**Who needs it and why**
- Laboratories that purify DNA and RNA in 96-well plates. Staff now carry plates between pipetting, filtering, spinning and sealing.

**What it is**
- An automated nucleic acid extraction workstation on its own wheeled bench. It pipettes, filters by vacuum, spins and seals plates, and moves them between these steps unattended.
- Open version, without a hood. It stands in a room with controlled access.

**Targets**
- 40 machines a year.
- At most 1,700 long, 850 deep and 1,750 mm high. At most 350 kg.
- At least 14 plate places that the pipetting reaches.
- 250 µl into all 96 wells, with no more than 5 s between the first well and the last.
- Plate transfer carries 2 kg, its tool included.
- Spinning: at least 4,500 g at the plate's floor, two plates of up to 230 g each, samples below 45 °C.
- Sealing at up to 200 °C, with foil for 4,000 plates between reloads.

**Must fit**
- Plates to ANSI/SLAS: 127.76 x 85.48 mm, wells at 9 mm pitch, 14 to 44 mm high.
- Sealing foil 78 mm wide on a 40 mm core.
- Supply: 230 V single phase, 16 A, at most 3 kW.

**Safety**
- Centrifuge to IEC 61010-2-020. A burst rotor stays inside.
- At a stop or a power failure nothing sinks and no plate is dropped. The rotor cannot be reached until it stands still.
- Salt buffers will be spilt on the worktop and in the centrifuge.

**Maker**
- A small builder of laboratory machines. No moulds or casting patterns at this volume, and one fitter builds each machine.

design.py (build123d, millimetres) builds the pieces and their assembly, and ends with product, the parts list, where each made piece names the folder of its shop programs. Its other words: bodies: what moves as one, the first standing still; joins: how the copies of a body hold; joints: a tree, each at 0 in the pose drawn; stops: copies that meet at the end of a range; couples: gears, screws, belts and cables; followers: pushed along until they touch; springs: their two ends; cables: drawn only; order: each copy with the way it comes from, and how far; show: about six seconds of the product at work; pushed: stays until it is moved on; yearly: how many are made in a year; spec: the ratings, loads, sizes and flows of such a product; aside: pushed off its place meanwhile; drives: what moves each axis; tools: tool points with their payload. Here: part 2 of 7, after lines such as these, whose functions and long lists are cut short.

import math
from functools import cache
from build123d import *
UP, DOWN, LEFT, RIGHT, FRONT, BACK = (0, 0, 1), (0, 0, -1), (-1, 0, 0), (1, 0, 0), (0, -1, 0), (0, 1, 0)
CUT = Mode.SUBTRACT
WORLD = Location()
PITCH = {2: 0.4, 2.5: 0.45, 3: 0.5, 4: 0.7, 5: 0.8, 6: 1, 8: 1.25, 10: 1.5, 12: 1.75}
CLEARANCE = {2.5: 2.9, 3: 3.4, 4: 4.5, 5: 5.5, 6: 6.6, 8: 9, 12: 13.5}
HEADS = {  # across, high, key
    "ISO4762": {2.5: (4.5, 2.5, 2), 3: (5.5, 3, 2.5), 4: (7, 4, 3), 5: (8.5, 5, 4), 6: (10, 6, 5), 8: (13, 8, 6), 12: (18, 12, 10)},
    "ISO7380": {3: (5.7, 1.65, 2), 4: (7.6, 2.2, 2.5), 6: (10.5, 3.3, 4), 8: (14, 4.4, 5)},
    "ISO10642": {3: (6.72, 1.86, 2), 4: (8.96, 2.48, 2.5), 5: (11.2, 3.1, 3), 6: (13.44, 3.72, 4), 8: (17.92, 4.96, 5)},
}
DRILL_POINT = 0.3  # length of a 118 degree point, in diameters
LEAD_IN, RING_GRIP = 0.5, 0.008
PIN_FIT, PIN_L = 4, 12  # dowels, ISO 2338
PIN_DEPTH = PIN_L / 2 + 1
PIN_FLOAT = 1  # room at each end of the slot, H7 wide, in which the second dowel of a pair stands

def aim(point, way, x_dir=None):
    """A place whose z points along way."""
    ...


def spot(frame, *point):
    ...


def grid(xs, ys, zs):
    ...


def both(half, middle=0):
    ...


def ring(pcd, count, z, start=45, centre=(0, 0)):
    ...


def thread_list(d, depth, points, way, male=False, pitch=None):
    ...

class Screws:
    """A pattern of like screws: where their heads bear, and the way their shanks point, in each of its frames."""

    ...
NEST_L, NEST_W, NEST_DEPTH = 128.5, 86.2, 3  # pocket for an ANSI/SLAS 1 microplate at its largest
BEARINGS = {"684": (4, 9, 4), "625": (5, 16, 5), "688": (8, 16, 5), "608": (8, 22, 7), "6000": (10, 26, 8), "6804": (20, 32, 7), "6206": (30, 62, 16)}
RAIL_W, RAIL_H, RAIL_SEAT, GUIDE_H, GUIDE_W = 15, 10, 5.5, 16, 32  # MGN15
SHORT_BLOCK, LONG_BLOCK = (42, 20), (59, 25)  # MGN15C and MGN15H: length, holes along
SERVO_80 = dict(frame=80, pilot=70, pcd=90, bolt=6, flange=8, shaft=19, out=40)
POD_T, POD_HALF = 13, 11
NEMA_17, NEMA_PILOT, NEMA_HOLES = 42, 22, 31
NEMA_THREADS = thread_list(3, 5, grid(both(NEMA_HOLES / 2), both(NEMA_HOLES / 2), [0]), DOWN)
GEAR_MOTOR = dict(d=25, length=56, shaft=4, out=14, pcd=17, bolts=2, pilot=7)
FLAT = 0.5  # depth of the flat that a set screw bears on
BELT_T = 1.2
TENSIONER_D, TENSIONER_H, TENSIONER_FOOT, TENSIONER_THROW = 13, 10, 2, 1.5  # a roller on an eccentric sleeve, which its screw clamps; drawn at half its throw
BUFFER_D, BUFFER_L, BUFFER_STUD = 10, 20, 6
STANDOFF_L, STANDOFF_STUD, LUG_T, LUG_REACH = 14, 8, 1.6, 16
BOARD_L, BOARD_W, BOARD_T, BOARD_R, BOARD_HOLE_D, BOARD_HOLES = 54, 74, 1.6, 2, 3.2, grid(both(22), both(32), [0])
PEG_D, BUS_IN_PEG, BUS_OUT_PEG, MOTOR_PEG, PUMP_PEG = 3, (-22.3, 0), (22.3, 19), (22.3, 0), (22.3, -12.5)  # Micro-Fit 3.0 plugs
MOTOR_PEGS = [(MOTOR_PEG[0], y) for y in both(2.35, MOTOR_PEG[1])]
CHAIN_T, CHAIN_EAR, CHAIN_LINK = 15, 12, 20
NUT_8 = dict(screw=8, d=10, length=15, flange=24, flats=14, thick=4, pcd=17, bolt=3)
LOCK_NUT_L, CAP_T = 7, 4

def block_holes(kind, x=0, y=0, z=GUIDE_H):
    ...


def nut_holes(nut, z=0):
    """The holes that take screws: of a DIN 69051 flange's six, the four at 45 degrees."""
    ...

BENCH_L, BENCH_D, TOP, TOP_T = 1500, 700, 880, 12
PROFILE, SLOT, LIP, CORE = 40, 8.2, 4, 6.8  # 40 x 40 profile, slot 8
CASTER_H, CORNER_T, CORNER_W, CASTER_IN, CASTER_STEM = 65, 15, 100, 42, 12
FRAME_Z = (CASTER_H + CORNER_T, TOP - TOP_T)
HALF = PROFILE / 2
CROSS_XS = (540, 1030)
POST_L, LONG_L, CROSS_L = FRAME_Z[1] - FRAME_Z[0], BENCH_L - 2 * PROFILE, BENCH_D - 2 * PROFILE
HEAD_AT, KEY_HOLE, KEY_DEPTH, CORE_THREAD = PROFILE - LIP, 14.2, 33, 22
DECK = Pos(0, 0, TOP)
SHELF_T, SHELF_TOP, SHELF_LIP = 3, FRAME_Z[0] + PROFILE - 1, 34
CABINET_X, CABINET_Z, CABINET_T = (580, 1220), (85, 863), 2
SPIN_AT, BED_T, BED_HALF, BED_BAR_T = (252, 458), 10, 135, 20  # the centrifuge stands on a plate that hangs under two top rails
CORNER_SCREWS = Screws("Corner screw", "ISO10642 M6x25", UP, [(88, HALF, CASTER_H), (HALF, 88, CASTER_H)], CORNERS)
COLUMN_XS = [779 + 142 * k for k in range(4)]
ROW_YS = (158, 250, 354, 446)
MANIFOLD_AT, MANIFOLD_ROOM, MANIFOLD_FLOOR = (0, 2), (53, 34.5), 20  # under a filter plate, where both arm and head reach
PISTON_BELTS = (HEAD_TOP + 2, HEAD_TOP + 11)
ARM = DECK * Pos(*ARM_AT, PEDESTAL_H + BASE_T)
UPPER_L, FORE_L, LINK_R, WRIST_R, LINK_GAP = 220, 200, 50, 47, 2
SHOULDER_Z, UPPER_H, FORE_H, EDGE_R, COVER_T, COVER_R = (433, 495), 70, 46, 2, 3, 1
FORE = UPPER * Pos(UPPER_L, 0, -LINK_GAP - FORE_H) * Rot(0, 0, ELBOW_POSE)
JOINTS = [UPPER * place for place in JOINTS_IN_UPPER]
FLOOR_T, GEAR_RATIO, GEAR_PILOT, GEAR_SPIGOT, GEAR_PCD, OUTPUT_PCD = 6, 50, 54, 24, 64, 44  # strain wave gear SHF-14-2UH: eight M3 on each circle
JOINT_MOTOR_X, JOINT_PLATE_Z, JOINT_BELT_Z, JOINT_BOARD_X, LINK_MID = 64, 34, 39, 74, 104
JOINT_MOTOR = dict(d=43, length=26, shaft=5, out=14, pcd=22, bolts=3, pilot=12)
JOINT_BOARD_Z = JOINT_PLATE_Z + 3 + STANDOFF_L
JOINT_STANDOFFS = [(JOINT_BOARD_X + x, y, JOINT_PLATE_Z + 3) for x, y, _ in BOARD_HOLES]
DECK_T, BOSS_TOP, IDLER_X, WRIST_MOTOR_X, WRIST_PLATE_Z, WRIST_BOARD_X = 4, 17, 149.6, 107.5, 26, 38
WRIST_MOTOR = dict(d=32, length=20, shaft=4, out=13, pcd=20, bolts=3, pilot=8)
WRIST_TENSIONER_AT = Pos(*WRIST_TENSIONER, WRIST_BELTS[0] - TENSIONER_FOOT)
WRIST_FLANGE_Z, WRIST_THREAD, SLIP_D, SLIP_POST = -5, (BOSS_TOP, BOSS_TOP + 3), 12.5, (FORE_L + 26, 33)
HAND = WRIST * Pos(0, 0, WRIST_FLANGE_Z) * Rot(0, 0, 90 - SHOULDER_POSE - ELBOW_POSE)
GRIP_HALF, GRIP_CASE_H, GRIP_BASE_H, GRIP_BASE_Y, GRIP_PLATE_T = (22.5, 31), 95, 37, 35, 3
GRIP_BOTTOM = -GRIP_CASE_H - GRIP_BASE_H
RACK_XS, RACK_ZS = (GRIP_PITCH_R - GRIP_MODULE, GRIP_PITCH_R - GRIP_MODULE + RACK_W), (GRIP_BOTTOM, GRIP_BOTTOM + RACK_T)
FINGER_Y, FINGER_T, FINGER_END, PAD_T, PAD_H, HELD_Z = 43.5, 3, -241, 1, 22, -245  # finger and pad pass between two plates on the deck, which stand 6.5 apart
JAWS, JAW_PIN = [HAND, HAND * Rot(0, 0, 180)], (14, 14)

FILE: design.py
SHOULDER_COVER_SCREWS = Screws("Countersunk screw M3x10", "ISO10642 M3x10", DOWN, [(0, -44.5, SHOULDER_Z[1]), *grid(both(45), [50], [SHOULDER_Z[1]])], ARM, "lift")
SHOULDER_SCREWS = Screws("Socket screw M3x12", "ISO4762 M3x12", UP, ring(OUTPUT_PCD, 8, -LINK_GAP - FLOOR_T, 22.5), JOINTS[0], "lift")
ELBOW_SCREWS = Screws("Socket screw M3x12", "ISO4762 M3x12", UP, SHOULDER_SCREWS.points, JOINTS[1], "forearm")
GEAR_SCREWS = Screws("Socket screw M3x12", "ISO4762 M3x12", DOWN, ring(GEAR_PCD, 8, FLOOR_T + 7, 22.5), JOINTS, "upper arm")
JOINT_MOTOR_SCREWS = Screws("Countersunk screw M3x8", "ISO10642 M3x8", DOWN, ring(JOINT_MOTOR["pcd"], 3, JOINT_PLATE_Z + 3, 90, (JOINT_MOTOR_X, 0)), JOINTS, "upper arm")
JOINT_BOARD_SCREWS = Screws("Button screw M3x6", "ISO7380 M3x6", DOWN, [(x, y, JOINT_BOARD_Z + BOARD_T) for x, y, _ in JOINT_STANDOFFS], JOINTS, "upper arm")
LINK_COVER_SCREWS = Screws("Countersunk screw M3x10", "ISO10642 M3x10", DOWN, [(-42.5, 0, UPPER_H), *grid([UPPER_L / 2], both(38), [UPPER_H])], JOINTS, "upper arm")
WRIST_DECK_SCREWS = Screws("Countersunk screw M3x12", "ISO10642 M3x12", UP, [*grid([-41], both(10), [0]), *grid([128], both(42), [0]), *grid([FORE_L + 38], both(10), [0])], FORE, "forearm")
WRIST_PLATE_SCREWS = Screws("Socket screw M3x10", "ISO4762 M3x10", DOWN, grid([WRIST_MOTOR_X], both(24), [WRIST_PLATE_Z + 3]), FORE, "forearm")
WRIST_MOTOR_SCREWS = Screws("Countersunk screw M3x8", "ISO10642 M3x8", DOWN, ring(WRIST_MOTOR["pcd"], 3, WRIST_PLATE_Z + 3, 90, (WRIST_MOTOR_X, 0)), FORE, "forearm")
WRIST_BOARD_SCREWS = Screws("Button screw M3x6", "ISO7380 M3x6", DOWN, [(WRIST_BOARD_X + x, y, 10 + BOARD_T) for x, y, _ in BOARD_HOLES], FORE, "forearm")
SLIP_SCREWS = Screws("Button screw M3x8", "ISO7380 M3x8", DOWN, [(SLIP_POST[0], 0, SLIP_POST[1] + 2)], FORE, "forearm")
WRIST_TENSIONER_SCREW = Screws("Socket screw M3x16", "ISO4762 M3x16", DOWN, [spot(WRIST_TENSIONER_AT, TENSIONER_THROW, 0, TENSIONER_H)], FORE, "forearm")
FLANGE_SCREWS = Screws("Socket screw M3x10", "ISO4762 M3x10", UP, grid(both(11), both(13), [-6]), HAND, "hand")
GRIP_BASE_SCREWS = Screws("Socket screw M3x25", "ISO4762 M3x25", UP, grid(both(12.5), both(26.5), [RACK_ZS[1] + 5]), HAND, "hand")
GRIP_MOTOR_SCREWS = Screws("Countersunk screw M3x8", "ISO10642 M3x8", UP, grid([0], both(GEAR_MOTOR["pcd"] / 2), [RACK_ZS[1]]), HAND, "hand")
GRIP_PLATE_SCREWS = Screws("Countersunk screw M3x10", "ISO10642 M3x10", UP, grid([0], both(25), [GRIP_BOTTOM - GRIP_PLATE_T]), HAND, "hand")
REAR_FINGER_SCREWS = Screws("Socket screw M2.5x8", "ISO4762 M2.5x8", FRONT, grid([sum(RACK_XS) / 2], [FINGER_Y + FINGER_T], both(3, sum(RACK_ZS) / 2)), JAWS[0], "rear jaw")
FRONT_FINGER_SCREWS = Screws("Socket screw M2.5x8", "ISO4762 M2.5x8", FRONT, REAR_FINGER_SCREWS.points, JAWS[1], "front jaw")

# ---- plate sealer; the frame lies on its base plate, in the middle of the rear edge
RISER_H, RISER_D, FOOT_D, FOOT_H, FOOT_SINK, SEALER_BASE_T = 29, 42, 36, 20, 3, 8
SEALER = DECK * Pos(86, 112, RISER_H - FOOT_SINK + FOOT_H + SEALER_BASE_T)
CASE_L, CASE_HALF, CASE_Z, CASE_T, CASE_LIP = 448, 100, (-10, 268), 1.5, 18
INSIDE_HALF, CHEEK_H = CASE_HALF - CASE_T, CASE_Z[1] - CASE_T
CHEEK_YS = (56, 64)
FEET = grid((49, 379), both(80), [-SEALER_BASE_T])
RISERS = [SEALER * Pos(x, y, z - FOOT_H + FOOT_SINK - RISER_H) for x, y, z in FEET]
ROLL_AT, ROLL_D, FILM_W, ROLL_CORE, SPINDLE_D, ROLL_NOTCH = (30, 256), 246, 78, 40, 12, (168, 54)
ROLL = SEALER * aim((ROLL_AT[0], 0, ROLL_AT[1]), BACK)
SIDE_VENTS = [(176 + 10 * i, 176 + 15.5 * j) for i in range(8) for j in range(5)]
TOP_VENTS = [(372 + 12 * i, y) for i in range(4) for y in both(14)]
BEZEL_NOSE, BEZEL_KNEE, BEZEL_CHAMFER, MOUTH = (CASE_L + 36, CASE_L + 5), 160, 15, (52, (60, 132))
BEZEL_SLOPE = math.degrees(math.atan2(BEZEL_NOSE[0] - BEZEL_NOSE[1], CASE_Z[1] - 2 - BEZEL_KNEE))
SCREEN, SCREEN_SIZE = Pos(BEZEL_NOSE[0], 0, BEZEL_KNEE) * Rot(0, -BEZEL_SLOPE, 0) * Pos(0, 0, 55), (140, 84)
DRAWER_STROKE, DRAWER_LEAD, DRAWER_XS, DRAWER_HALF, DRAWER_Z, DRAWER_NEST_X = 200, 8, (369, 626), 50, (62, 78), 554
CARRIER_XS, CARRIER_HALF, DRAWER_AXIS_Z, BRACKET_XS = (DRAWER_XS[0], DRAWER_XS[0] + 50), 26, 41, (150, 158)
DRAWER_RAIL_FROM, DRAWER_RAIL_L, DRAWER_RAIL_HOLES = 165, 260, (10, 90, 170, 250)
DRAWER_BLOCK = SEALER * Pos(sum(CARRIER_XS) / 2, 0, 0)
DRAWER_STOP_D, DRAWER_STOP_L = 10, 30  # steel pins, pressed in flush with the base's underside; the drawer finds its zero on one
DRAWER_STOPS = grid((CARRIER_XS[0] - DRAWER_STROKE - DRAWER_STOP_D / 2, CARRIER_XS[1] + DRAWER_STOP_D / 2), [22], [-SEALER_BASE_T])
DRAWER_MOTOR, DRAWER_NUT = aim((BRACKET_XS[0], 0, DRAWER_AXIS_Z), RIGHT), aim((CARRIER_XS[0], 0, DRAWER_AXIS_Z), LEFT)
DRAWER_STEPPER, FEED_STEPPER = dict(d=NEMA_17, length=40, shaft=8, out=280), dict(d=NEMA_17, length=26, shaft=5, out=20)
PRESS_X, PLATEN_STROKE, PLATEN_Z, PRESS_HEAD_Z = DRAWER_NEST_X - DRAWER_STROKE, 63, (136, 148), (254, 264)
INSULATOR_Z, RAM_Z, CYLINDER_Z, KNIFE_X = (148, 156), (156, 164), (166, PRESS_HEAD_Z[0]), 283
HEATER_XS, HEATER_Z, HEATER_D = both(22, PRESS_X), 141.5, 6.5
HEATER_SETS = grid((*HEATER_XS, PRESS_X), [20], [HEATER_Z + HEATER_D / 2 + 2.98])
FEED_X, FEED_Z, ROLLER_D, NIP = 190, 147, 20, 0.3
NIP_Z, FILM_Z = FEED_Z + ROLLER_D / 2, 132
FEED, PINCH = (SEALER * aim((FEED_X, CHEEK_YS[1], z), FRONT, DOWN) for z in (FEED_Z, FEED_Z + ROLLER_D - NIP))
KNIFE_T, KNIFE_BEVEL, KNIFE_TOP = 2, 30, 152
KNIFE_EDGE = [(u, FILM_Z + v) for u, v in ((-46, -0.8), (-41, 3.3), (0, 5.5), (41, 3.3), (46, -0.8))]  # film and table pass under the arch; the horns stay on the bar
KNIFE = aim((KNIFE_X - KNIFE_T, 0, 0), RIGHT)
LEAF_T, LEAF_R, LEAF_W, LEAF_SET = 0.8, 3.2, 40, 3.5  # bent further by its set, in degrees, it presses the knife on the bar with about 20 N
LEAF_PATH = [(PRESS_X - 32, RAM_Z[1] + LEAF_T), (KNIFE_X, RAM_Z[1] + LEAF_T), (KNIFE_X, KNIFE_TOP - 10)]
BAR_STOCK, BAR_GRIND = (6, 50), 0.1
FILM_BAR = [(end - size + 2 * BAR_GRIND, end) for end, size in zip((KNIFE_X - KNIFE_T, FILM_Z), BAR_STOCK)]
# The table rides on the drawer: while that is out, the film slides onto it, 1.6 under the platen, whose suction then takes it up
TABLE_XS, TABLE_HALF, TABLE_Z = (263, PRESS_X + 62), 36, (FILM_Z + 0.4, FILM_Z + 2.4)
POST_T, POST_HALF, POST_END, POST_Z = 11, 15, 478, (DRAWER_Z[0] + 6, DRAWER_Z[0] + 12)
# While the drawer is out, two fans blow along the underside of the table, which is copper and sheds heat down its post: it stays under 70 C with the platen at 170, and under 80 C at 200
TABLE_FAN_W, TABLE_FAN_T, TABLE_FAN_HOLES, TABLE_FAN_AT = 40, 20, 32, [(x, 110) for x in (315, 380)]
TABLE_FANS = [aim((x, -CHEEK_YS[1], z), FRONT) for x, z in TABLE_FAN_AT]
MAINS_COVER_T, MAINS_COVER_XS, MAINS_COVER_H, MAINS_COVER_FOOT = 1.2, (3, 102), 63, 18  # shuts the heat controller off from the roll's well
MAINS_WINDOW, CHEEK_WINDOW, DRAWER_LEAD_AT = ((24, 98), (26, 58)), ((208, 300), (186, 246)), (118, 76)
CHUTE_XS, CHUTE_LOW, CHUTE_PEGS, CHUTE_PEG_D = (150, KNIFE_X - 5), TABLE_Z[1] + 0.6, [(157, 163), (222, 150)], 5
CRADLE_T, CRADLE_HALF, CRADLE_Z = 8, 18, (226, 262)
ROLL_HALF = CHEEK_YS[0] - CRADLE_T
DOOR_AT, DOOR_L, DOOR_HALF, DOOR_FACES, DOOR_LUG, DOOR_PIN = (476.5, 0, 54), 77, 53.6, (3, 6), (38, 46.5), (4, 20, 41)  # folds down under the drawer
DOOR_REST = math.degrees(math.asin((DRAWER_Z[0] - DOOR_AT[2]) / math.hypot(DOOR_L, DOOR_FACES[1])) - math.atan(DOOR_FACES[1] / DOOR_L))
DOOR_HINGE = SEALER * Pos(DOOR_AT)
DOOR = DOOR_HINGE * Rot(0, -DOOR_REST, 0)
COIL_D, COIL_WIRE, COIL_YS, COIL_LEG, MAGNET_AT = 6, 0.7, (47, 53.3), 14, (DOOR_L - 6, 40)  # wound up by 30 degrees when the door is shut
SUCTION_XS, SUCTION_PORT = [PRESS_X + x for x in (-52, -33, -11, 11, 33, 52)], aim((PRESS_X + 52, 40, sum(PLATEN_Z) / 2), BACK)  # hold the film under the platen
SUCTION_ARMS, SUCTION_Y = [SUCTION_XS[k] for k in (0, 2, 3, 5)], 23
HUB_SET = aim((SPINDLE_D / 2 + 16, 0, FILM_W / 2 + 3.8), RIGHT)
HUBS = [ROLL, ROLL * Rot(180, 0, 0)]
ANVIL = (both(40, PRESS_X), (30, CHEEK_YS[0]), (46, DRAWER_Z[0] - 0.2))
CASE_PILLARS, BEZEL_LUGS = [(346, 118)], [(CASE_L - 9, z) for z in (38, 214)]
SEALER_BOARDS = [aim((x, CHEEK_YS[1], 62), BACK) for x in (170, 250)]
SEALER_PORTS, GLAND_D = [(81, z) for z in (22, 52, 82)], 16  # mains, 24 V and CAN, hoses


def sides(points, y):
    """Screws from both sides of the sealer: their ways and points."""
    return [BACK] * len(points) + [FRONT] * len(points), [(x, side, z) for side in both(y) for x, z in points]


RISER_SCREWS = Screws("Riser screw", "ISO4762 M6x25", DOWN, [(0, 0, 15)], RISERS)
CHEEK_SCREWS = Screws("Countersunk screw M4x20", "ISO10642 M4x20", UP, grid((20, 224, 420), both(sum(CHEEK_YS) / 2), [-SEALER_BASE_T]), SEALER)
DRAWER_RAIL_SCREWS = Screws("Socket screw M3x12", "ISO4762 M3x12", DOWN, grid([DRAWER_RAIL_FROM + x for x in DRAWER_RAIL_HOLES], [0], [RAIL_SEAT]), SEALER)
BRACKET_SCREWS = Screws("Countersunk screw M4x20", "ISO10642 M4x20", UP, grid([sum(BRACKET_XS) / 2], both(15), [-SEALER_BASE_T]), SEALER)
DRAWER_MOTOR_SCREWS = Screws("Countersunk screw M3x12", "ISO10642 M3x12", LEFT, [spot(DRAWER_MOTOR, *t["from"][:2], 8) for t in NEMA_THREADS], SEALER)
FEED_MOTOR_SCREWS = Screws("Countersunk screw M3x12", "ISO10642 M3x12", BACK, grid(both(NEMA_HOLES / 2, FEED_X), [CHEEK_YS[0]], both(NEMA_HOLES / 2, FEED_Z)), SEALER)
PRESS_HEAD_SCREWS = Screws("Countersunk screw M5x20", "ISO10642 M5x20", *sides([(x, sum(PRESS_HEAD_Z) / 2) for x in both(20, PRESS_X)], CHEEK_YS[1]), SEALER)
ANVIL_SCREWS = Screws("Countersunk screw M5x20", "ISO10642 M5x20", *sides([(x, 54) for x in both(25, PRESS_X)], CHEEK_YS[1]), SEALER)
CRADLE_SCREWS = Screws("Countersunk screw M4x16", "ISO10642 M4x16", *sides([(x, CRADLE_Z[0] + 10) for x in both(10, ROLL_AT[0])], CHEEK_YS[1]), SEALER)
FILM_BAR_SCREWS = Screws("Film bar screw", "ISO7380 M3x16", *sides([(sum(FILM_BAR[0]) / 2, FILM_Z - down) for down in (6, 28)], CHEEK_YS[1]), SEALER)
PINCH_AXLE_SCREWS = Screws("Countersunk screw M3x16", "ISO10642 M3x16", *sides([(FEED_X, FEED_Z + ROLLER_D - NIP)], CHEEK_YS[1]), SEALER)
CYLINDER_SCREWS = Screws("Socket screw M5x16", "ISO4762 M5x16", DOWN, grid(both(22, PRESS_X), both(20), [PRESS_HEAD_Z[1] - 5]), SEALER)
PILLAR_SCREWS = Screws("Countersunk screw M4x16", "ISO10642 M4x16", sides(CASE_PILLARS, 0)[0][::-1], sides(CASE_PILLARS, CHEEK_YS[0])[1], SEALER)
CASE_SCREWS = Screws("Button screw M4x10", "ISO7380 M4x10", *sides(CASE_PILLARS, CASE_HALF), SEALER)
SKIRT_SCREWS = Screws("Button screw M3x8", "ISO7380 M3x8", *sides([(x, -SEALER_BASE_T / 2) for x in (100, 413)], CASE_HALF), SEALER)
BEZEL_SCREWS = Screws("Bezel screw", "ISO7380 M4x40", *sides(BEZEL_LUGS, CASE_HALF), SEALER)
REAR_SCREWS = Screws("Button screw M3x10", "ISO7380 M3x10", RIGHT, grid([0], both(sum(CHEEK_YS) / 2), (20, 220)), SEALER)
SEALER_BOARD_SCREWS = Screws("Button screw M3x6", "ISO7380 M3x6", FRONT, [spot(place, x, y, STANDOFF_L + BOARD_T) for place in SEALER_BOARDS for x, y, _ in BOARD_HOLES], SEALER)
SEALER_EARTH = Screws("Earth screw", "ISO7380 M4x8", DOWN, [(30, 82, LUG_T)], SEALER)
THERMOSTAT_SCREWS = Screws("Socket screw M4x10", "ISO4762 M4x10", DOWN, grid([50], both(38), [4]), SEALER)
MAINS_COVER_SCREWS = Screws("Button screw M4x6", "ISO7380 M4x6", DOWN, grid([MAINS_COVER_XS[1] + MAINS_COVER_FOOT / 2 + 1], both(40), [MAINS_COVER_T]), SEALER)

TABLE_FAN_SCREWS = Screws("Socket screw M3x25", "ISO4762 M3x25", BACK, [spot(place, u, u, TABLE_FAN_T) for place in TABLE_FANS for u in both(TABLE_FAN_HOLES / 2)], SEALER)
CARRIER_SCREWS = Screws("Socket screw M3x12", "ISO4762 M3x12", DOWN, block_holes(SHORT_BLOCK, sum(CARRIER_XS) / 2, 0, GUIDE_H + 8), SEALER, "drawer")
DRAWER_NUT_SCREWS = Screws("Drawer nut screw", "ISO4762 M3x8", RIGHT, [spot(DRAWER_NUT, *p) for p in nut_holes(NUT_8, NUT_8["thick"])], SEALER, "drawer")
DRAWER_SCREWS = Screws("Countersunk screw M4x16", "ISO10642 M4x16", DOWN, grid(both(18, sum(CARRIER_XS) / 2), both(20), [DRAWER_Z[0] + 6]), SEALER, "drawer")
POST_SCREWS = Screws("Table post screw", "ISO10642 M4x12", DOWN, grid((POST_END - 33, POST_END - 8), [0], [POST_Z[1]]), SEALER, "drawer")
TABLE_SCREWS = Screws("Countersunk screw M3x10", "ISO10642 M3x10", DOWN, grid([TABLE_XS[0] + POST_T / 2], both(9), [TABLE_Z[1]]), SEALER, "drawer")
PLATEN_SCREWS = Screws("Socket screw M4x20", "ISO4762 M4x20", DOWN, grid(both(37, PRESS_X), both(25), [RAM_Z[1] - 2]), SEALER, "platen")
PLATEN_EARTH = Screws("Earth screw", "ISO7380 M4x8", FRONT, [(PRESS_X - 50, 40 + LUG_T, sum(PLATEN_Z) / 2)], SEALER, "platen")
KNIFE_SCREWS = Screws("Countersunk screw M3x8", "ISO10642 M3x8", RIGHT, grid([KNIFE_X - KNIFE_T], both(12), [KNIFE_TOP - 5.5]), SEALER, "platen")
LEAF_SCREWS = Screws("Button screw M3x6", "ISO7380 M3x6", DOWN, grid([PRESS_X - 37], both(12), [RAM_Z[1] + LEAF_T]), SEALER, "platen")

# ---- centrifuge; the frame lies on the worktop, on the spindle's axis. Only its lid shows
SPIN_TURN = -12  # turned so that the arm's elbow clears the sealer while it loads a bucket
SPIN = DECK * Pos(*SPIN_AT) * Rot(0, 0, SPIN_TURN)
# Ring, floor and rim are one welded pot, made to hold the whole rotor (IEC 61010-2-020); the top lies inside the ring, on the rim
GUARD_R, GUARD_T, GUARD_PLAY, BOWL_Z, BOWL_FLOOR_T, BOWL_TOP_T = 197, 8, 7, (-37, 130), 10, 5
BOWL_UNDER, BOWL_R, RIM_T, RIM_H = BOWL_Z[0] - BOWL_FLOOR_T, GUARD_R - GUARD_T, 12, 14
LID_R, LID_Z, LID_WALL = 146, (BOWL_Z[1] + BOWL_TOP_T, 170), 3
GUARD_Z, RIM_Z = (BOWL_UNDER, LID_Z[0]), (BOWL_Z[1] - RIM_H, BOWL_Z[1])
# The rotor pumps its own cooling air, about 150 m3/h: in by the lid's hatch and the slots near the axis, out through the ring under the worktop
INLET_SLOT, INLETS = (44, 6), [(side * (54 + 10 * k), 0) for side in both(1) for k in range(5)]
OUTLET_D, OUTLETS = 10, [Rot(0, 0, -160 + 5 * k) * aim((BOWL_R - 1, 0, BOWL_Z[0] + 12), RIGHT) for k in range(28)]
DRAIN_AT, PROBE_AT, PROBE_D = (0, -170), (-60, -158), 6
CATCH_AT, CATCH_D, CATCH_PLAY, CATCH_FLANGE, CATCH_L = grid(both(155), both(45), [BOWL_UNDER]), 22, 4, (46, 6), 46  # keep the pot on its bed if the mounts tear
# At 5,500 rpm a bucket with 260 g pulls with 45 kN. The controller counts the runs: buckets and yoke are inspected yearly and retired after 20,000
PIN_R, PIN_Z, PIN_D, NOSE_D, EYE_D, SWING_R, YOKE_T, YOKE_W, YOKE_LUG = 78, 73, 20, 22, 25, 148, 44, 30, 28
BUCKET_T, BUCKET_HALF, BUCKET_CHEEK, ROOT_R, LUG, LUG_CORNER = 5, (46, 82), (14, 29), 4, 31, (19, 21)
KEEL_T, KEEL_END, KEEL_HALF, KEEL_RIB, KEEL_ROOM = 24, 12, 46, 8, 54  # two ribs, deepest in the middle
END_GUIDE_YS, EYE_GRIP, PIN_WASHER = (38, BUCKET_HALF[0]), 0.06, (24, 8.4, 2)
BUCKET_BIAS, REST_T = 3, 4  # a bucket hangs outside its pins by this much, and so falls back on the yoke's rests up to a friction of 0.27
RELIEF_L, RELIEF_W = 10, END_GUIDE_YS[0] - BUCKET_CHEEK[1]  # frees the floor's edge from the cheek's root
BUCKET_FLOOR, NEST_R = PIN_R - SWING_R, PIN_R + BUCKET_BIAS
RELIEFS = grid(both(NEST_L / 2 + RELIEF_L - 0.5), both(BUCKET_CHEEK[1] + RELIEF_W / 2, -BUCKET_BIAS), [BUCKET_FLOOR - BUCKET_T])
BUCKETS = [SPIN * Rot(0, 0, turn) * Pos(0, -PIN_R, PIN_Z) for turn in (0, 180)]
YOKE_Z, YOKE_ARM = both(YOKE_T / 2, PIN_Z), (BUCKET_HALF[1] + 0.5, BUCKET_HALF[1] + 0.5 + YOKE_W)
BUCKET_PINS = [place * aim((x, 0, 0), (-x, 0, 0)) for place in BUCKETS for x in both(YOKE_ARM[1])]
REST_Y, REST_XS, NOTCH_L, NOTCH_R = NEST_R - BUCKET_CHEEK[1], both(2.5, BUCKET_HALF[1] - 8), 5, 2.2
# The housing's collar stands 25 over the floor, with a lip seal in it and a slinger over it
HOUSING_D, COLLAR_D, HOUSING_Z, SHAFT_SEAL_H, HOUSING_WEB, HOUSING_PCD = 116, 80, (BOWL_UNDER - 60, BOWL_Z[0] + 25), 7, 3, 102
COLLAR_RING, COLLAR_GROOVE, COLLAR_RING_Z = (75, 2.5), (76, 3.4), BOWL_Z[0] - BOWL_FLOOR_T / 2  # O-ring, squeezed by 18% in the floor's bore
SPINDLE_D_IN, SPINDLE_D_OUT, SPINDLE_RING_W = BEARINGS["6206"]
SPACER_L, ABUTMENTS = 50, (37, 56)  # the two spacers are ground to length together
UPPER_RING_TOP = HOUSING_Z[1] - SHAFT_SEAL_H - HOUSING_WEB
SPINDLE_BEARINGS = (UPPER_RING_TOP - SPINDLE_RING_W, UPPER_RING_TOP - 2 * SPINDLE_RING_W - SPACER_L)
HUB_D, SEAL_SEAT_D, SLINGER_D, SLINGER_Z = 38, 40, 86, (HOUSING_Z[1] - 5, HOUSING_Z[1] + 1, HOUSING_Z[1] + 4)
SPINDLE_THREAD, SPINDLE_END = (-SPINDLE_BEARINGS[1] - 1, 10 - SPINDLE_BEARINGS[1]), 48 - SPINDLE_BEARINGS[1]  # along the spindle, which points down
SPINDLE_FLAT = (SPINDLE_THREAD[1] + 2, SPINDLE_END)
SPINDLE_PLACE = aim((0, 0, 0), DOWN)
LANTERN_HALF, LANTERN_Z = SERVO_80["frame"] / 2, (HOUSING_Z[0] - 89, HOUSING_Z[0])
SPIN_MOTOR, SPIN_SERVO_L = SPIN * Pos(0, 0, LANTERN_Z[0]), 130
INDEX_D, INDEX_Z, INDEX_IN, INDEX_NOTCH = 54, (-SPINDLE_THREAD[1] - 14, -SPINDLE_THREAD[1]), 5, 12  # a bolt in this disc holds either bucket under the hatch, within 0.07 degrees
INDEX_AT = aim((0, -LANTERN_HALF, sum(INDEX_Z) / 2), FRONT, UP)
COUPLING_D, COUPLING_Z, COUPLING_SETS = 44, (-181, -131), (-142, -168)
SPINDLE_SETS = (*COUPLING_SETS, sum(INDEX_Z) / 2)
MOUNT_D, MOUNT_H = 30, 25
MOUNT_AT = grid(both(95), both(95), [BOWL_UNDER - MOUNT_H])
SHUTTER_R, SHUTTER_Z, SHUTTER_PILOT = 170, (BOWL_Z[1] - 4.5, BOWL_Z[1] - 1.5), 10  # inside the bowl, so that a burst presses it on the steel top
JOURNAL_D, BUSH_D, THRUST_D, THRUST_Z = 30, 34, 52, (LID_Z[0] + 1.5, LID_Z[0] + 5.5)
STAND_HALF, STAND_YS, STAND_Z = 45, (-16, 32), (THRUST_Z[1] + 0.5, THRUST_Z[1] + 3.5)
HATCH_MOTOR, HATCH_SHAFT, HATCH_SET_Z = SPIN * aim((0, 0, STAND_Z[1]), DOWN), 6, LID_Z[0] - 2
HATCH_THREADS = thread_list(3, 7, grid(both(9), (9, -24), [0]), DOWN)
LOCK_AT, LOCK_D, LOCK_STROKE = Rot(0, 0, 225) * Pos(162, 0, LID_Z[0]), 8, 6  # its bolt can drop only when the hatch is shut
MOUNT_SCREWS = Screws("Mount screw", "ISO10642 M8x20", DOWN, [(x, y, BOWL_Z[0]) for x, y, _ in MOUNT_AT], SPIN)
GUARD_HEADS = Screws("Guard head screw", "ISO7380 M6x16", DOWN, ring(2 * BOWL_R - RIM_T - 1, 16, LID_Z[0], 11.25), SPIN)
CATCH_SCREWS = Screws("Catch screw", "ISO4762 M12x55", UP, [(x, y, z - CATCH_L) for x, y, z in CATCH_AT], SPIN)
HOUSING_SCREWS = Screws("Spindle housing screw", "ISO10642 M8x25", DOWN, ring(HOUSING_PCD, 6, BOWL_Z[0], 0), SPIN)  # all screws through the floor go in with thread sealant
SPIN_MOTOR_SCREWS = Screws("Spindle motor screw", "ISO4762 M6x110", UP, ring(SERVO_80["pcd"], 4, LANTERN_Z[0] - SERVO_80["flange"]), SPIN)
LID_HOLE = 3.6  # ISO 273 coarse, for the scatter of a printed piece
LID_SCREWS = Screws("Socket screw M3x12", "ISO4762 M3x12", DOWN, ring(2 * LID_R + 12, 3, LID_Z[0] + 8, 90 + 60), SPIN)
HATCH_MOTOR_SCREWS = Screws("Countersunk screw M3x8", "ISO10642 M3x8", UP, [spot(SPIN.inverse() * HATCH_MOTOR, *t["from"][:2], 3) for t in HATCH_THREADS], SPIN)
STAND_SCREWS = Screws("Socket screw M4x12", "ISO4762 M4x12", DOWN, grid(both(STAND_HALF - 8), both(14, sum(STAND_YS) / 2), [STAND_Z[1] - 2]), SPIN)
LOCK_SCREWS = Screws("Lock screw", "ISO4762 M4x8", DOWN, [spot(LOCK_AT, 0, y, 4) for y in both(19)], SPIN)
INDEX_SCREWS = Screws("Lock screw", "ISO4762 M4x8", BACK, [spot(INDEX_AT, 0, y, 4) for y in both(19)], SPIN)
YOKE_SCREWS = Screws("Yoke screw", "ISO4762 M5x55", DOWN, ring(27, 4, YOKE_Z[1]), SPIN, "rotor")
PIN_SCREWS = Screws("Button screw M8x20", "ISO7380 M8x20", UP, [(0, 0, -PIN_WASHER[2])], BUCKET_PINS, "rotor")
SHUTTER_SCREWS = Screws("Shutter screw", "ISO10642 M4x10", UP, ring(22, 3, SHUTTER_Z[0], 60), SPIN, "shutter")

# ---- electrics and air, under the worktop
DIN_W, DIN_H, DIN_XS, DIN_ZS = 35, 7.5, (620, 1180), (700, 440)  # top-hat rail, EN 60715
MODULES = {  # rail, middle, wide, high, deep
    "Mains inlet": (0, 670, 50, 90, 90), "Breaker": (0, 718, 36, 85, 70), "Contactor": (0, 763, 45, 80, 90), "Stop relay": (0, 802, 23, 100, 115), "Standstill monitor": (0, 829, 23, 100, 115),
    "Logic supply": (0, 868, 40, 125, 113), "Motor supply": (0, 953, 110, 125, 150), "Ethernet switch": (0, 1036, 40, 110, 90), "Computer": (0, 1093, 60, 150, 130),
    "Fuse block": (0, 1152, 48, 90, 80), "Load contactor": (1, 756, 45, 80, 90), "Spindle contactor": (1, 956, 45, 80, 90), "Spindle drive": (1, 1040, 70, 160, 150), "Brake resistor": (1, 1142, 60, 160, 150),
}
SERVO_DRIVE, SERVO_DRIVE_XS = (50, 160, 150), (810, 880)
OUTPUT_BOARD, OUTPUT_HOLES = aim((700, 0, DIN_ZS[1]), BACK), BOARD_HOLES
BOX_AT, BOX_HALF, BOX_D, BOX_T, BOX_LIP = (900, 550), (316, 260), 230, 1.2, 20  # the cabinet on the panel
BOX_FLOOR, BOX_ROOF, BOX_LEFT, BOX_RIGHT = BOX_WALLS = [Pos(BOX_AT[0], 0, BOX_AT[1]) * Rot(0, turn, 0) * Pos(0, 0, -half) for turn, half in ((0, BOX_HALF[1]), (180, BOX_HALF[1]), (90, BOX_HALF[0]), (-90, BOX_HALF[0]))]
END_NUTS, SIDE_NUTS = ([(x, BOX_D - BOX_T, 11) for x in xs] for xs in ((0, *both(BOX_HALF[0] - 36)), [0]))
BOX_NUTS = [spot(wall, *p) for wall, points in zip(BOX_WALLS, (END_NUTS, END_NUTS, SIDE_NUTS, SIDE_NUTS)) for p in points]
FAN_AT, FAN_W, FAN_T, FAN_HOLES, OUTLET_AT, ISOLATOR_AT = (150, 125), 92, 25, 82.5, (180, 125), (30, 150)
FAN, ISOLATOR = BOX_LEFT * Pos(*FAN_AT, BOX_T), BOX_RIGHT * Pos(*ISOLATOR_AT, 0)
ENTRY_Y, ENTRY_PITCH, ENTRY_HALF, ENTRY_T = 186, 18, (152, 29), 14
ENTRIES = {  # each cable that leaves the cabinet, and its diameter
    "mains": 9, "shelf earth": 3, "platen valve": 4, "vacuum valve": 4, "sensors": 4, "pump": 4, "hatch": 4, "lock": 4, "sealer mains": 6, "compressor": 6, "worktop earth": 3, "stop": 4,
    "x power": 6, "x encoder": 6, "bridge earth": 2.5, "y power": 6, "y encoder": 6, "head plus": 3, "head minus": 3, "head bus": 3.2, "spindle power": 8, "spindle encoder": 6,
    "index": 4, "bowl probe": 3, "level": 3, "sealer": 5, "ports": 4, "lift": 6, "links plus": 3, "links minus": 3,
}
HEAD_LEADS = ("head plus", "head minus", "head bus")
ENTRY_AT = {name: (ENTRY_PITCH * (k // 2 - 7), ENTRY_Y + ENTRY_PITCH * (k % 2 - 0.5)) for k, name in enumerate(ENTRIES)}
COMPRESSOR, PUMP, VALVES = Pos(780, 500, SHELF_TOP), Pos(1080, 520, SHELF_TOP), Pos(440, 500, SHELF_TOP)
TRAPS = [Pos(*at, SHELF_TOP) for at in ((140, 200), (140, 470), (140, 335))]  # waste, its overflow, and the centrifuge's drain; all three lift out at the open left end
TRAP_H, TRAP_NECK, TRAP_PORT, TRAP_PORT_D, FLOAT_Z = 235, 200, 19, 6, 150  # the float rises at 1.5 l
FILTER_D, FILTER_H = 50, 62
VALVES_H, STOP_DEPTH = 60, 46
GROMMET_HOLE, STOP_HOLE, STOP_AT, CLAMPED_T, RECESS_D = 24, 22.5, [(1422, 80), (60, 110)], 5, 34  # the worktop is thinned from below where a button or bushing grips it
WAYS = {"arm": (585, 630), "sealer": (62, 250), "centrifuge": (70, 300), "vacuum": (COLUMN_XS[MANIFOLD_AT[0]], ROW_YS[MANIFOLD_AT[1]])}
X_PLUGS = [(1346, 600, 232), (1384, 600, 232)]
DIN_SCREWS = Screws("Button screw M4x6", "ISO7380 M4x6", FRONT, grid((DIN_XS[0] + 12, sum(DIN_XS) / 2, DIN_XS[1] - 12), [1], DIN_ZS), WORLD)
EARTH_SCREW = Screws("Earth screw", "ISO7380 M4x8", FRONT, [(640, LUG_T, 600)], WORLD)
SHELF_EARTH = Screws("Earth screw", "ISO7380 M4x8", DOWN, [(610, 130, SHELF_TOP + LUG_T)], WORLD)
WORKTOP_EARTH = Screws("Earth screw", "ISO7380 M4x8", UP, [(850, 200, -TOP_T - LUG_T)], DECK)
CORD_AT = (680, 260)
GLANDS = [(Pos(*CORD_AT, SHELF_TOP), SHELF_T), *((SEALER * aim((0, y, z), LEFT), CASE_T) for y, z in SEALER_PORTS[:2])]
CLINCH_HOLE = 5.4
CLINCH_NUTS = [aim((x, -CABINET_T, z), FRONT) for x, _, z in DIN_SCREWS.points + EARTH_SCREW.points] + [aim((*SHELF_EARTH.points[0][:2], SHELF_TOP - SHELF_T), DOWN)] + [aim(p, FRONT) for p in BOX_NUTS]
OUTPUT_BOARD_SCREWS = Screws("Button screw M3x6", "ISO7380 M3x6", FRONT, [spot(OUTPUT_BOARD, x, y, STANDOFF_L + BOARD_T) for x, y, _ in OUTPUT_HOLES], WORLD)
COMPRESSOR_SCREWS = Screws("Socket screw M6x16", "ISO4762 M6x16", UP, grid(both(130), both(70), [-SHELF_T]), COMPRESSOR)
PUMP_SCREWS = Screws("Socket screw M5x12", "ISO4762 M5x12", UP, grid(both(40), both(70), [-SHELF_T]), PUMP)
VALVE_SCREWS = Screws("Socket screw M5x12", "ISO4762 M5x12", UP, grid(both(35), both(40), [-SHELF_T]), VALVES)
BOX_SCREWS = Screws("Cabinet screw", "ISO7380 M4x8", FRONT, [(x, BOX_D + BOX_T, z) for x, _, z in BOX_NUTS], WORLD)
FAN_SCREWS = Screws("Cabinet screw", "ISO7380 M4x8", UP, grid(both(FAN_HOLES / 2, FAN_AT[0]), both(FAN_HOLES / 2, FAN_AT[1]), [0]), BOX_LEFT)
ENTRY_SCREWS = Screws("Cabinet screw", "ISO7380 M4x8", DOWN, grid(both(ENTRY_HALF[0] - 7), both(ENTRY_HALF[1] - 11, ENTRY_Y), [BOX_T]), BOX_FLOOR)


# ================================================================ features
def across(along, span):
    """The sketch plane at one end of a span. Its axes are x, y across z; y, z across x; x, z across y."""
    return {"z": Plane.XY.offset(span[0]), "x": Plane.YZ.offset(span[0]), "y": Plane.XZ.offset(-span[1])}[along]


def pad(sketch, along, span, mode=Mode.ADD):
    plane = across(along, span)
    extrude(sketch.moved(plane.location), amount=span[1] - span[0], dir=plane.z_dir, mode=mode)


def rectangle(us, vs, r=0):
    with BuildSketch() as sketch:
        with Locations((sum(us) / 2, sum(vs) / 2)):
            RectangleRounded(us[1] - us[0], vs[1] - vs[0], r) if r else Rectangle(us[1] - us[0], vs[1] - vs[0])
    return sketch.sketch


def outline(corners):
    """A polygon; a corner (u, v, r) is rounded."""
    points = [c[:2] for c in corners]
    turn = sum(a[0] * b[1] - a[1] * b[0] for a, b in zip(points, points[1:] + points[:1]))
    with BuildSketch() as sketch:
        Polygon(*(points if turn > 0 else points[::-1]), align=None)
        for r in sorted({c[2] for c in corners if len(c) > 2 and c[2]}):
            fillet([sketch.vertices().sort_by_distance((*c[:2], 0))[0] for c in corners if c[2:] == (r,)], r)
    return sketch.sketch


def mirrored(half):
    """The corners of a whole outline from those on one side of u = 0."""
    return [*half, *((-c[0], *c[1:]) for c in reversed(half))]


def wrap(circles, grow=0):
    """The outline of a band drawn round circles (u, v, r), listed anticlockwise; one with a negative r presses it in from outside."""
    circles = [(u, v, r + grow) for u, v, r in circles]
    normals = [math.atan2(b[1] - a[1], b[0] - a[0]) - math.acos((a[2] - b[2]) / math.dist(a[:2], b[:2])) for a, b in zip(circles, circles[1:] + circles[:1])]
    rim = lambda c, t: (c[0] + c[2] * math.cos(t), c[1] + c[2] * math.sin(t))
    with BuildSketch() as sketch:
        with BuildLine():
            for k, c in enumerate(circles):
                before, after = normals[k - 1], normals[k]
                ThreePointArc(rim(c, before), rim(c, before + (after - before) % math.copysign(math.tau, c[2]) / 2), rim(c, after))
                Line(rim(c, after), rim(circles[(k + 1) % len(circles)], after))
        make_face()
    return sketch.sketch


def block(xs, ys, zs, r=0, along="z", mode=Mode.ADD):
    us, vs, span = {"z": (xs, ys, zs), "x": (ys, zs, xs), "y": (xs, zs, ys)}[along]
    pad(rectangle(us, vs, r), along, span, mode)


def pocket(xs, ys, zs, r=0, along="z"):
    block(xs, ys, zs, r, along, CUT)


def discs(d, centres, along, span, mode=Mode.ADD):
    with BuildSketch() as sketch:
        with Locations(*(tuple(c[:2]) for c in centres)):
            Circle(d / 2)
    pad(sketch.sketch, along, span, mode)


def holes(d, centres, along, span):
    discs(d, centres, along, span, CUT)


def slots(length, width, centres, along, span, angle=0):
    with BuildSketch() as sketch:
        with Locations(*(tuple(c[:2]) for c in centres)):
            SlotOverall(length, width, rotation=angle)
    pad(sketch.sketch, along, span, CUT)


def turned(profile, places=(WORLD,), mode=Mode.ADD):
    """A profile of (diameter, z) corners, revolved about z, at each place."""
    section = outline([(c[0] / 2, *c[1:]) for c in profile]).moved(Plane.XZ.location)
    with BuildPart() as one:
        revolve(section, Axis.Z)
    add([one.part.moved(place) for place in places], mode=mode)


def seat(d, depth, points, way, lead=LEAD_IN):
    """Flat-bottomed bores with a lead-in, from points on a face."""
    turned([(0, 0), (d + 2 * lead, 0), (d, lead), (d, depth), (0, depth)], [aim(p, way) for p in points], CUT)


def drilled(d, depth, points, way):
    turned([(0, 0), (d, 0), (d, depth), (0, depth + DRILL_POINT * d)], [aim(p, way) for p in points], CUT)


def threaded(d, depth, places):
    """Blind tapped holes along z of each place; the tap drill goes two pitches further."""
    core, end = round(d - PITCH[d] + 0.001, 1 + (d < 3)), depth + 2 * PITCH[d]
    turned([(0, 0), (d, 0), (d, depth), (core, depth), (core, end), (0, end + DRILL_POINT * core)], places, CUT)


def clear(screws, at=WORLD, above=8):
    """Clearance holes for a pattern, with its countersinks or counterbores. at: where this piece lies in the pattern's frame."""
    head, hole = HEADS[screws.kind][screws.d][0], CLEARANCE[screws.d]
    top = [(head, above), (head, 0), (hole, (hole - head) / 2)] if screws.kind == "ISO10642" else [(math.ceil(head) + 0.5, above), (math.ceil(head) + 0.5, 0), (hole, 0)]
    turned([(0, above), *top, (hole, -screws.length), (0, -screws.length)], [at.inverse() * s for s in screws.seats()], CUT)


def tap(screws, at=WORLD, more=0):
    """Tapped holes for a pattern, two pitches past the screws' tips; more takes them through."""
    threaded(screws.d, screws.length + 2 * PITCH[screws.d] + more, [at.inverse() * s * Rot(180, 0, 0) for s in screws.seats()])


def ream(dowels, at=WORLD, more=0, every=1):
    """Reamed holes for dowels; more takes them through."""
    depth = PIN_DEPTH + more
    turned([(0, -depth - DRILL_POINT * PIN_FIT), (PIN_FIT, -depth), (PIN_FIT, depth), (0, depth + DRILL_POINT * PIN_FIT)], [at.inverse() * aim(p, dowels.way) for p in dowels.points[::every]], CUT)


def hole_and_slot(dowels, more=0):
    """What goes over each pair of dowels: a reamed hole, and a slot that points at it."""
    ream(dowels, more=more, every=2)
    with BuildSketch() as sketch:
        SlotOverall(PIN_FIT + 2 * PIN_FLOAT, PIN_FIT)
    for first, second in zip(dowels.points[::2], dowels.points[1::2]):
        extrude(sketch.sketch.moved(aim(second, dowels.way, tuple(Vector(second) - Vector(first)))), PIN_DEPTH + more, mode=CUT)


def cut_threads(threads):
    """The tapped holes of a bought unit."""
    for t in threads:
        run = Vector(t["to"]) - Vector(t["from"])
        with Locations(aim(t["from"], run.normalized())):
            Cylinder(t["d"] / 2, run.length, align=(Align.CENTER, Align.CENTER, Align.MIN), mode=CUT)


def bent(path, t, r):
    """The section of a bent sheet. path: the corners of its outer face, with the metal on the left; r: inside radius."""
    ways = [(Vector(*b) - Vector(*a)).normalized() for a, b in zip(path, path[1:])]
    left = [Vector(-w.Y, w.X) for w in ways]
    near, far = [path[0]], [tuple(Vector(*path[0]) + left[0] * t)[:2]]
    for k, corner in enumerate(path[1:-1]):
        inward = ways[k].cross(ways[k + 1]).Z > 0
        near.append((*corner, r + t * inward))
        far.append((*tuple(Vector(*corner) + (left[k] + left[k + 1]) * (t / (1 + left[k].dot(left[k + 1]))))[:2], r + t * (not inward)))
    return outline([*near, path[-1], tuple(Vector(*path[-1]) + left[-1] * t)[:2], *reversed(far)])


# ================================================================ standard parts
@cache
def make_screw(kind, d, length):
    head, high, key = HEADS[kind][d]
    crown = {
        "ISO4762": [(d, 0), (head, 0), (head, 0.9 * high), (0.9 * head, high), (0, high)],
        "ISO7380": [(d, 0), (head, 0), (head, 0.15 * high), (0.8 * head, 0.65 * high), (0.45 * head, high), (0, high)],
        "ISO10642": [(d, -high), (head, 0), (0, 0)],
    }[kind]
    with BuildPart() as part:
        turned([(0, -length), (0.8 * d, -length), (d, 0.1 * d - length), *crown])
        with BuildSketch(Plane.XY.offset(crown[-1][1])):
            RegularPolygon(key / 2, 6, major_radius=False)
        extrude(amount=-0.55 * high, mode=CUT)
    return part.part


@cache
def make_set_screw(d=3, length=3):
    with BuildPart() as part:
        turned([(0, 0), (d, 0), (d, 0.12 * d - length), (0.76 * d, -length), (0, -length)])
        with BuildSketch():
            RegularPolygon(d / 4, 6, major_radius=False)
        extrude(amount=-0.4 * length, mode=CUT)
    return part.part


def make_nut(d=3, across_flats=5.5, high=2.4):
    with BuildPart() as part:
        with BuildSketch():
            RegularPolygon(across_flats / 2, 6, major_radius=False)
            Circle(d / 2, mode=CUT)
        extrude(amount=high)
    return part.part


@cache
def make_dowel(d, length):
    with BuildPart() as part:
        turned([(0, 0), (0.8 * d, 0), (d, 0.1 * d), (d, length - 0.1 * d), (0.8 * d, length), (0, length)])
    return part.part


@cache
def make_sleeve(d, bore, length):
    with BuildPart() as part:
        with BuildSketch():
            Circle(d / 2)
            Circle(bore / 2, mode=CUT)
        extrude(amount=length)
    return part.part


def make_inner_ring(size):
    bore, outside, width = BEARINGS[size]
    return make_sleeve(bore + 0.32 * (outside - bore), bore, width)


def make_outer_ring(size):
    bore, outside, width = BEARINGS[size]
    return make_sleeve(outside, bore + 0.36 * (outside - bore), width)


@cache
def make_rail(length, screws):
    """MGN15 rail along x from 0."""
    with BuildPart() as part:
        half = RAIL_W / 2
        pad(outline(mirrored([(half, 0), (half, 6), (half - 1, 7), (half, 8), (half, RAIL_H)])), "x", (0, length))
        holes(3.5, [(x, 0) for x in screws], "z", (0, RAIL_H))
        holes(6, [(x, 0) for x in screws], "z", (RAIL_SEAT, RAIL_H))
    return part.part


@cache
def make_guide_block(kind):
    with BuildPart() as part:
        half = RAIL_W / 2 + 0.05
        block(both(kind[0] / 2), both(GUIDE_W / 2), (4, GUIDE_H))
        pad(outline(mirrored([(half, 0), (half, 6), (half - 1, 7), (half, 8), (half, RAIL_H + 0.05)])), "x", both(kind[0]), CUT)
        cut_threads(thread_list(3, 5, block_holes(kind), DOWN))
    return part.part


def make_screw_nut(nut):
    """Flanged nut: the flange bears on z = 0, the body points down."""
    with BuildPart() as part:
        discs(nut["flange"], [(0, 0)], "z", (0, nut["thick"]))
        block(both(nut["flange"]), both(nut["flats"] / 2), (0, nut["thick"]), mode=Mode.INTERSECT)
        discs(nut["d"] - 0.04, [(0, 0)], "z", (nut["thick"] - nut["length"], 0))
        holes(nut["screw"] + 0.1, [(0, 0)], "z", both(nut["length"]))
        holes(CLEARANCE[nut["bolt"]], {*nut_holes(nut), *ring(nut["pcd"], 2, 0, 0)}, "z", (0, nut["thick"]))
    return part.part


def shaft(steps, start=0):
    """The profile of a stepped shaft from (diameter, z where that step ends)."""
    corners, z = [(0, start)], start
    for d, end in steps:
        corners += [(d, z), (d, end)]
        z = end
    return [*corners, (0, z)]


def flat(d, span):
    pocket((d / 2 - FLAT, d), both(d), span)


def make_shaft(steps, start, flat_span):
    with BuildPart() as part:
        turned(shaft(steps, start))
        flat(steps[-1][0], flat_span)
    return part.part


def make_servo(size, length, socket=False, pod=0):
    """Flange face on z = 0, the case below it; socket: with a connector housing on its side; pod: the side, along x, that carries a built-in drive."""
    half, cut = size["frame"] / 2, size["frame"] * 0.24
    with BuildPart() as part:
        block(both(half), both(half), (-size["flange"], 0), r=half / 5)
        pad(outline(mirrored([(half - cut, -half), (half, cut - half, 2), (half, half - cut, 2), (half - cut, half)])), "z", (-length, -size["flange"]))
        discs(size["pilot"] - 0.04, [(0, 0)], "z", (0, 2.5))
        if socket:
            block(both(13), (half, half + 11), (1 - length, 19 - length), r=4)
        if pod:
            block(sorted((pod * (half - 1), pod * (half + POD_T))), both(POD_HALF), (2 - length, -12), r=2)
        holes(CLEARANCE[size["bolt"]], ring(size["pcd"], 4, 0), "z", (-size["flange"], 0))
        holes(HEADS["ISO4762"][size["bolt"]][0] + 1.5, ring(size["pcd"], 4, 0), "z", (-length, -size["flange"]))
        turned([(1.98 * half, -0.72 * length), (3 * half, -0.72 * length), (3 * half, 1 - 0.72 * length), (1.98 * half, 1 - 0.72 * length)], mode=CUT)
        turned(shaft([(size["shaft"] + 0.1, -0.6 * length), (half + 0.5, -9.9), (size["shaft"] + 0.1, 3)], -0.7 * length), mode=CUT)
    return part.part


def make_servo_rotor(size, length):
    return make_shaft([(size["shaft"], 0.1 - 0.6 * length), (size["frame"] / 2, -10), (size["shaft"], size["out"])], 1 - 0.7 * length, (4, size["out"]))


def face_threads(size):
    return thread_list(3, 6, ring(size["pcd"], size["bolts"], 0, 90), DOWN)


def motor_room(size):
    turned(shaft([(size["d"] / 2 + 0.5, -6.9), (size["shaft"] + 0.1, 3)], 3.9 - size["length"]), mode=CUT)


def make_round_motor(size):
    with BuildPart() as part:
        turned(shaft([(size["d"] - 2, 1 - size["length"]), (size["d"], 0), (size["pilot"] - 0.04, 1.5)], -size["length"]))
        motor_room(size)
        cut_threads(face_threads(size))
    return part.part


def make_round_rotor(size):
    return make_shaft([(size["d"] / 2, -7), (size["shaft"], size["out"])], 4 - size["length"], (3, size["out"]))


def make_stepper(size):
    half = NEMA_17 / 2
    with BuildPart() as part:
        pad(outline(mirrored([(half - 4, -half), (half, 4 - half), (half, half - 4), (half - 4, half)])), "z", (-size["length"], 0))
        discs(NEMA_PILOT - 0.04, [(0, 0)], "z", (0, 2))
        motor_room(size)
        cut_threads(NEMA_THREADS)
    return part.part


@cache
def make_pulley(pulley):
    with BuildPart() as part:
        with BuildSketch():
            Circle(pulley.r)
            with PolarLocations(pulley.r, pulley.teeth):
                Rectangle(0.75 * pulley.pitch, 0.5 * pulley.pitch, mode=CUT)
        extrude(amount=pulley.width)
        for z in (0, pulley.width - 0.8):
            discs(2 * pulley.r + 3, [(0, 0)], "z", (z, z + 0.8))
        holes(pulley.bore, [(0, 0)], "z", (0, pulley.width))
        holes(3, [(0, pulley.width / 2)], "x", (0, pulley.r))
    return part.part


def make_belt(wheels, width):
    """A closed belt round wheels (x, y, pulley), between flanges from z = 0 to width; a wheel (x, y) is a tensioner on its back."""
    circles = [(x, y, pulley[0].r if pulley else -TENSIONER_D / 2 - BELT_T) for x, y, *pulley in wheels]
    with BuildPart() as part:
        pad(wrap(circles, BELT_T), "z", (1, width - 1))
        pad(wrap(circles), "z", (0, width), CUT)
    return part.part


@cache
def make_tensioner():
    """The sleeve, with its bore off centre along x."""
    with BuildPart() as part:
        turned(shaft([(10, TENSIONER_FOOT + 0.2), (8, TENSIONER_H - 1), (10, TENSIONER_H)]))
        holes(3.1, [(TENSIONER_THROW, 0)], "z", (0, TENSIONER_H))
    return part.part

def make_tensioner_roller():
    with BuildPart() as part:
        turned([(d, z) for d, z in ((8.05, TENSIONER_FOOT + 0.3), (TENSIONER_D, TENSIONER_FOOT + 0.3), (TENSIONER_D, TENSIONER_H - 0.3), (10.2, TENSIONER_H - 0.3), (10.2, TENSIONER_H - 1.1), (8.05, TENSIONER_H - 1.1))])
    return part.part


def make_tensioner_spacer():
    return make_sleeve(10, CLEARANCE[3], PISTON_BELTS[1] - PISTON_BELTS[0])


def make_buffer():
    with BuildPart() as part:
        turned([(0, -BUFFER_STUD), (4, -BUFFER_STUD), (4, 0), (BUFFER_D, 0), (BUFFER_D, BUFFER_L, 1), (0, BUFFER_L)])
    return part.part


STANDOFF_THREADS = thread_list(3, STANDOFF_STUD, [(0, 0, 0)], DOWN, True) + thread_list(3, 7, [(0, 0, STANDOFF_L)], DOWN)


@cache
def make_standoff():
    with BuildPart() as part:
        with BuildSketch():
            RegularPolygon(2.75, 6, major_radius=False)
        extrude(amount=STANDOFF_L)
        discs(3, [(0, 0)], "z", (-STANDOFF_STUD, 0))
        cut_threads(STANDOFF_THREADS[1:])
    return part.part


def make_board(pegs):
    with BuildPart() as part:
        block(both(BOARD_L / 2), both(BOARD_W / 2), (0, BOARD_T), r=BOARD_R)
        holes(BOARD_HOLE_D, BOARD_HOLES, "z", (0, BOARD_T))
        holes(PEG_D, pegs, "z", (0, BOARD_T))
    return part.part


@cache
def make_drive_board():
    return make_board([BUS_IN_PEG, BUS_OUT_PEG, *MOTOR_PEGS])


def ear_threads(chain):
    return thread_list(3, CHAIN_T, grid([-CHAIN_EAR / 2], [-CHAIN_T / 2], both(chain["width"] / 2 - 2.5)), BACK)


def chain_end(chain, moving):
    return Pos(-chain["moving"], chain["r"]) if moving else Pos(-chain["fixed"], -chain["r"])


@cache
def make_chain_end(width):
    """Two tapped ears and their cross bar."""
    with BuildPart() as part:
        block((-CHAIN_EAR, 0), both(CHAIN_T / 2), both(width / 2))
        pocket((-CHAIN_EAR, 0), (1.5 - CHAIN_T / 2, CHAIN_T), both(width / 2 - 5))
        cut_threads(ear_threads({"width": width}))
    return part.part


def make_chain(chain):
    """Cable chain: its bend about z, its fixed run at -y and its moving run at +y, both toward -x."""
    r, half, far = chain["r"], chain["width"] / 2, -max(chain["fixed"], chain["moving"]) - 100
    band = lambda grow: wrap([(far, 0, r), (0, 0, r)], grow)
    with BuildPart() as channel:
        pad(band(CHAIN_T / 2 - 2), "z", both(half - 2.5))
        pad(band(2 - CHAIN_T / 2), "z", both(half), CUT)
    with BuildSketch() as seams:
        for run, y in ((chain["fixed"], -r - CHAIN_T / 2), (chain["moving"], r + CHAIN_T / 2)):
            with Locations(*((-x, y) for x in range(0, int(run), CHAIN_LINK))):
                Rectangle(2, 2)
        with PolarLocations(r + CHAIN_T / 2, 4, -54, 144):
            Rectangle(2, 3)
    with BuildPart() as part:
        pad(band(CHAIN_T / 2), "z", both(half))
        pad(band(-CHAIN_T / 2), "z", both(half), CUT)
        add(channel.part, mode=CUT)
        pad(seams.sketch, "z", both(half), CUT)
        for run, ys in ((chain["fixed"], (-2 * r, 0)), (chain["moving"], (0, 2 * r))):
            pocket((2 * far, -run), ys, both(half))
    return part.part


def make_bearing_cap(d, bore, pcd):
    with BuildPart() as part:
        discs(d, [(0, 0)], "z", (0, CAP_T))
        holes(bore, [(0, 0)], "z", (0, CAP_T))
        holes(CLEARANCE[3], ring(pcd, 4, 0), "z", (0, CAP_T))
    return part.part


# ================================================================ bench
def profile_section():
    """Outline and voids of the frame profile."""
    side = [(-HALF, -HALF, 3), (-SLOT / 2, -HALF), (-SLOT / 2, LIP - HALF), (-10, LIP - HALF), (-10, -13), (-4.5, -7.5), (4.5, -7.5), (10, -13), (10, LIP - HALF), (SLOT / 2, LIP - HALF), (SLOT / 2, -HALF)]
    turn = lambda c, k: c if k == 0 else turn((-c[1], c[0], *c[2:]), k - 1)
    with BuildSketch() as sketch:
        add(outline([turn(c, k) for k in range(4) for c in side]))
        Circle(CORE / 2, mode=CUT)
        with GridLocations(30.5, 30.5, 2, 2):
            Rectangle(5.5, 5.5, mode=CUT)
    return sketch.sketch


def tapped_cores(length):
    for span in ((0, CORE_THREAD), (length - CORE_THREAD, length)):
        holes(8, [(0, 0)], "z", span)


def make_post():
    with BuildPart() as part:
        pad(profile_section(), "z", (0, POST_L))
        drilled(KEY_HOLE, KEY_DEPTH, grid([-HALF], [0], (HALF, POST_L - HALF)), RIGHT)
        drilled(KEY_HOLE, KEY_DEPTH, grid([0], [-HALF], (HALF, POST_L - HALF)), BACK)
    return part.part


def make_long_rail():
    with BuildPart() as part:
        pad(profile_section(), "z", (0, LONG_L))
        tapped_cores(LONG_L)
        drilled(KEY_HOLE, KEY_DEPTH, grid([-HALF], [0], [x - PROFILE for x in CROSS_XS]), RIGHT)
    return part.part


def make_cross_rail(length=CROSS_L):
    with BuildPart() as part:
        pad(profile_section(), "z", (0, length))
        tapped_cores(length)
    return part.part


SLOT_NUT_THREADS = thread_list(6, 9.5, [(0, 0, -0.5)], DOWN)


def make_slot_nut():
    with BuildPart() as part:
        pad(outline(mirrored([(3.9, -0.5), (3.9, -LIP), (8, -LIP), (8, -8), (6, -10)])), "x", both(8))
        cut_threads(SLOT_NUT_THREADS)
    return part.part


def make_corner_plate():
    with BuildPart() as part:
        pad(outline([(0, 0, 3), (CORNER_W, 0, 3), (CORNER_W, PROFILE, 3), (PROFILE, CORNER_W, 3), (0, CORNER_W, 3)]), "z", (CASTER_H, FRAME_Z[0]))
        clear(CORNER_SCREWS)
        holes(12, [(CASTER_IN, CASTER_IN)], "z", (CASTER_H, FRAME_Z[0]))
    return part.part


def make_caster():
    """Levelling caster, let down on its rubber pad; its wheel trails along x."""
    with BuildPart() as part:
        turned([(0, 0), (54, 0), (54, 9), (74, 9), (74, 26, 3), (58, 28), (58, 40), (68, 42), (68, CASTER_H - 6), (60, CASTER_H), (12, CASTER_H), (12, CASTER_H + CASTER_STEM), (0, CASTER_H + CASTER_STEM)])
        pad(outline([(20, 16), (62, 16, 8), (62, 44, 8), (30, CASTER_H - 6), (20, CASTER_H - 6)]), "y", both(17))
        discs(42, [(52, 24)], "y", both(11))
    return part.part
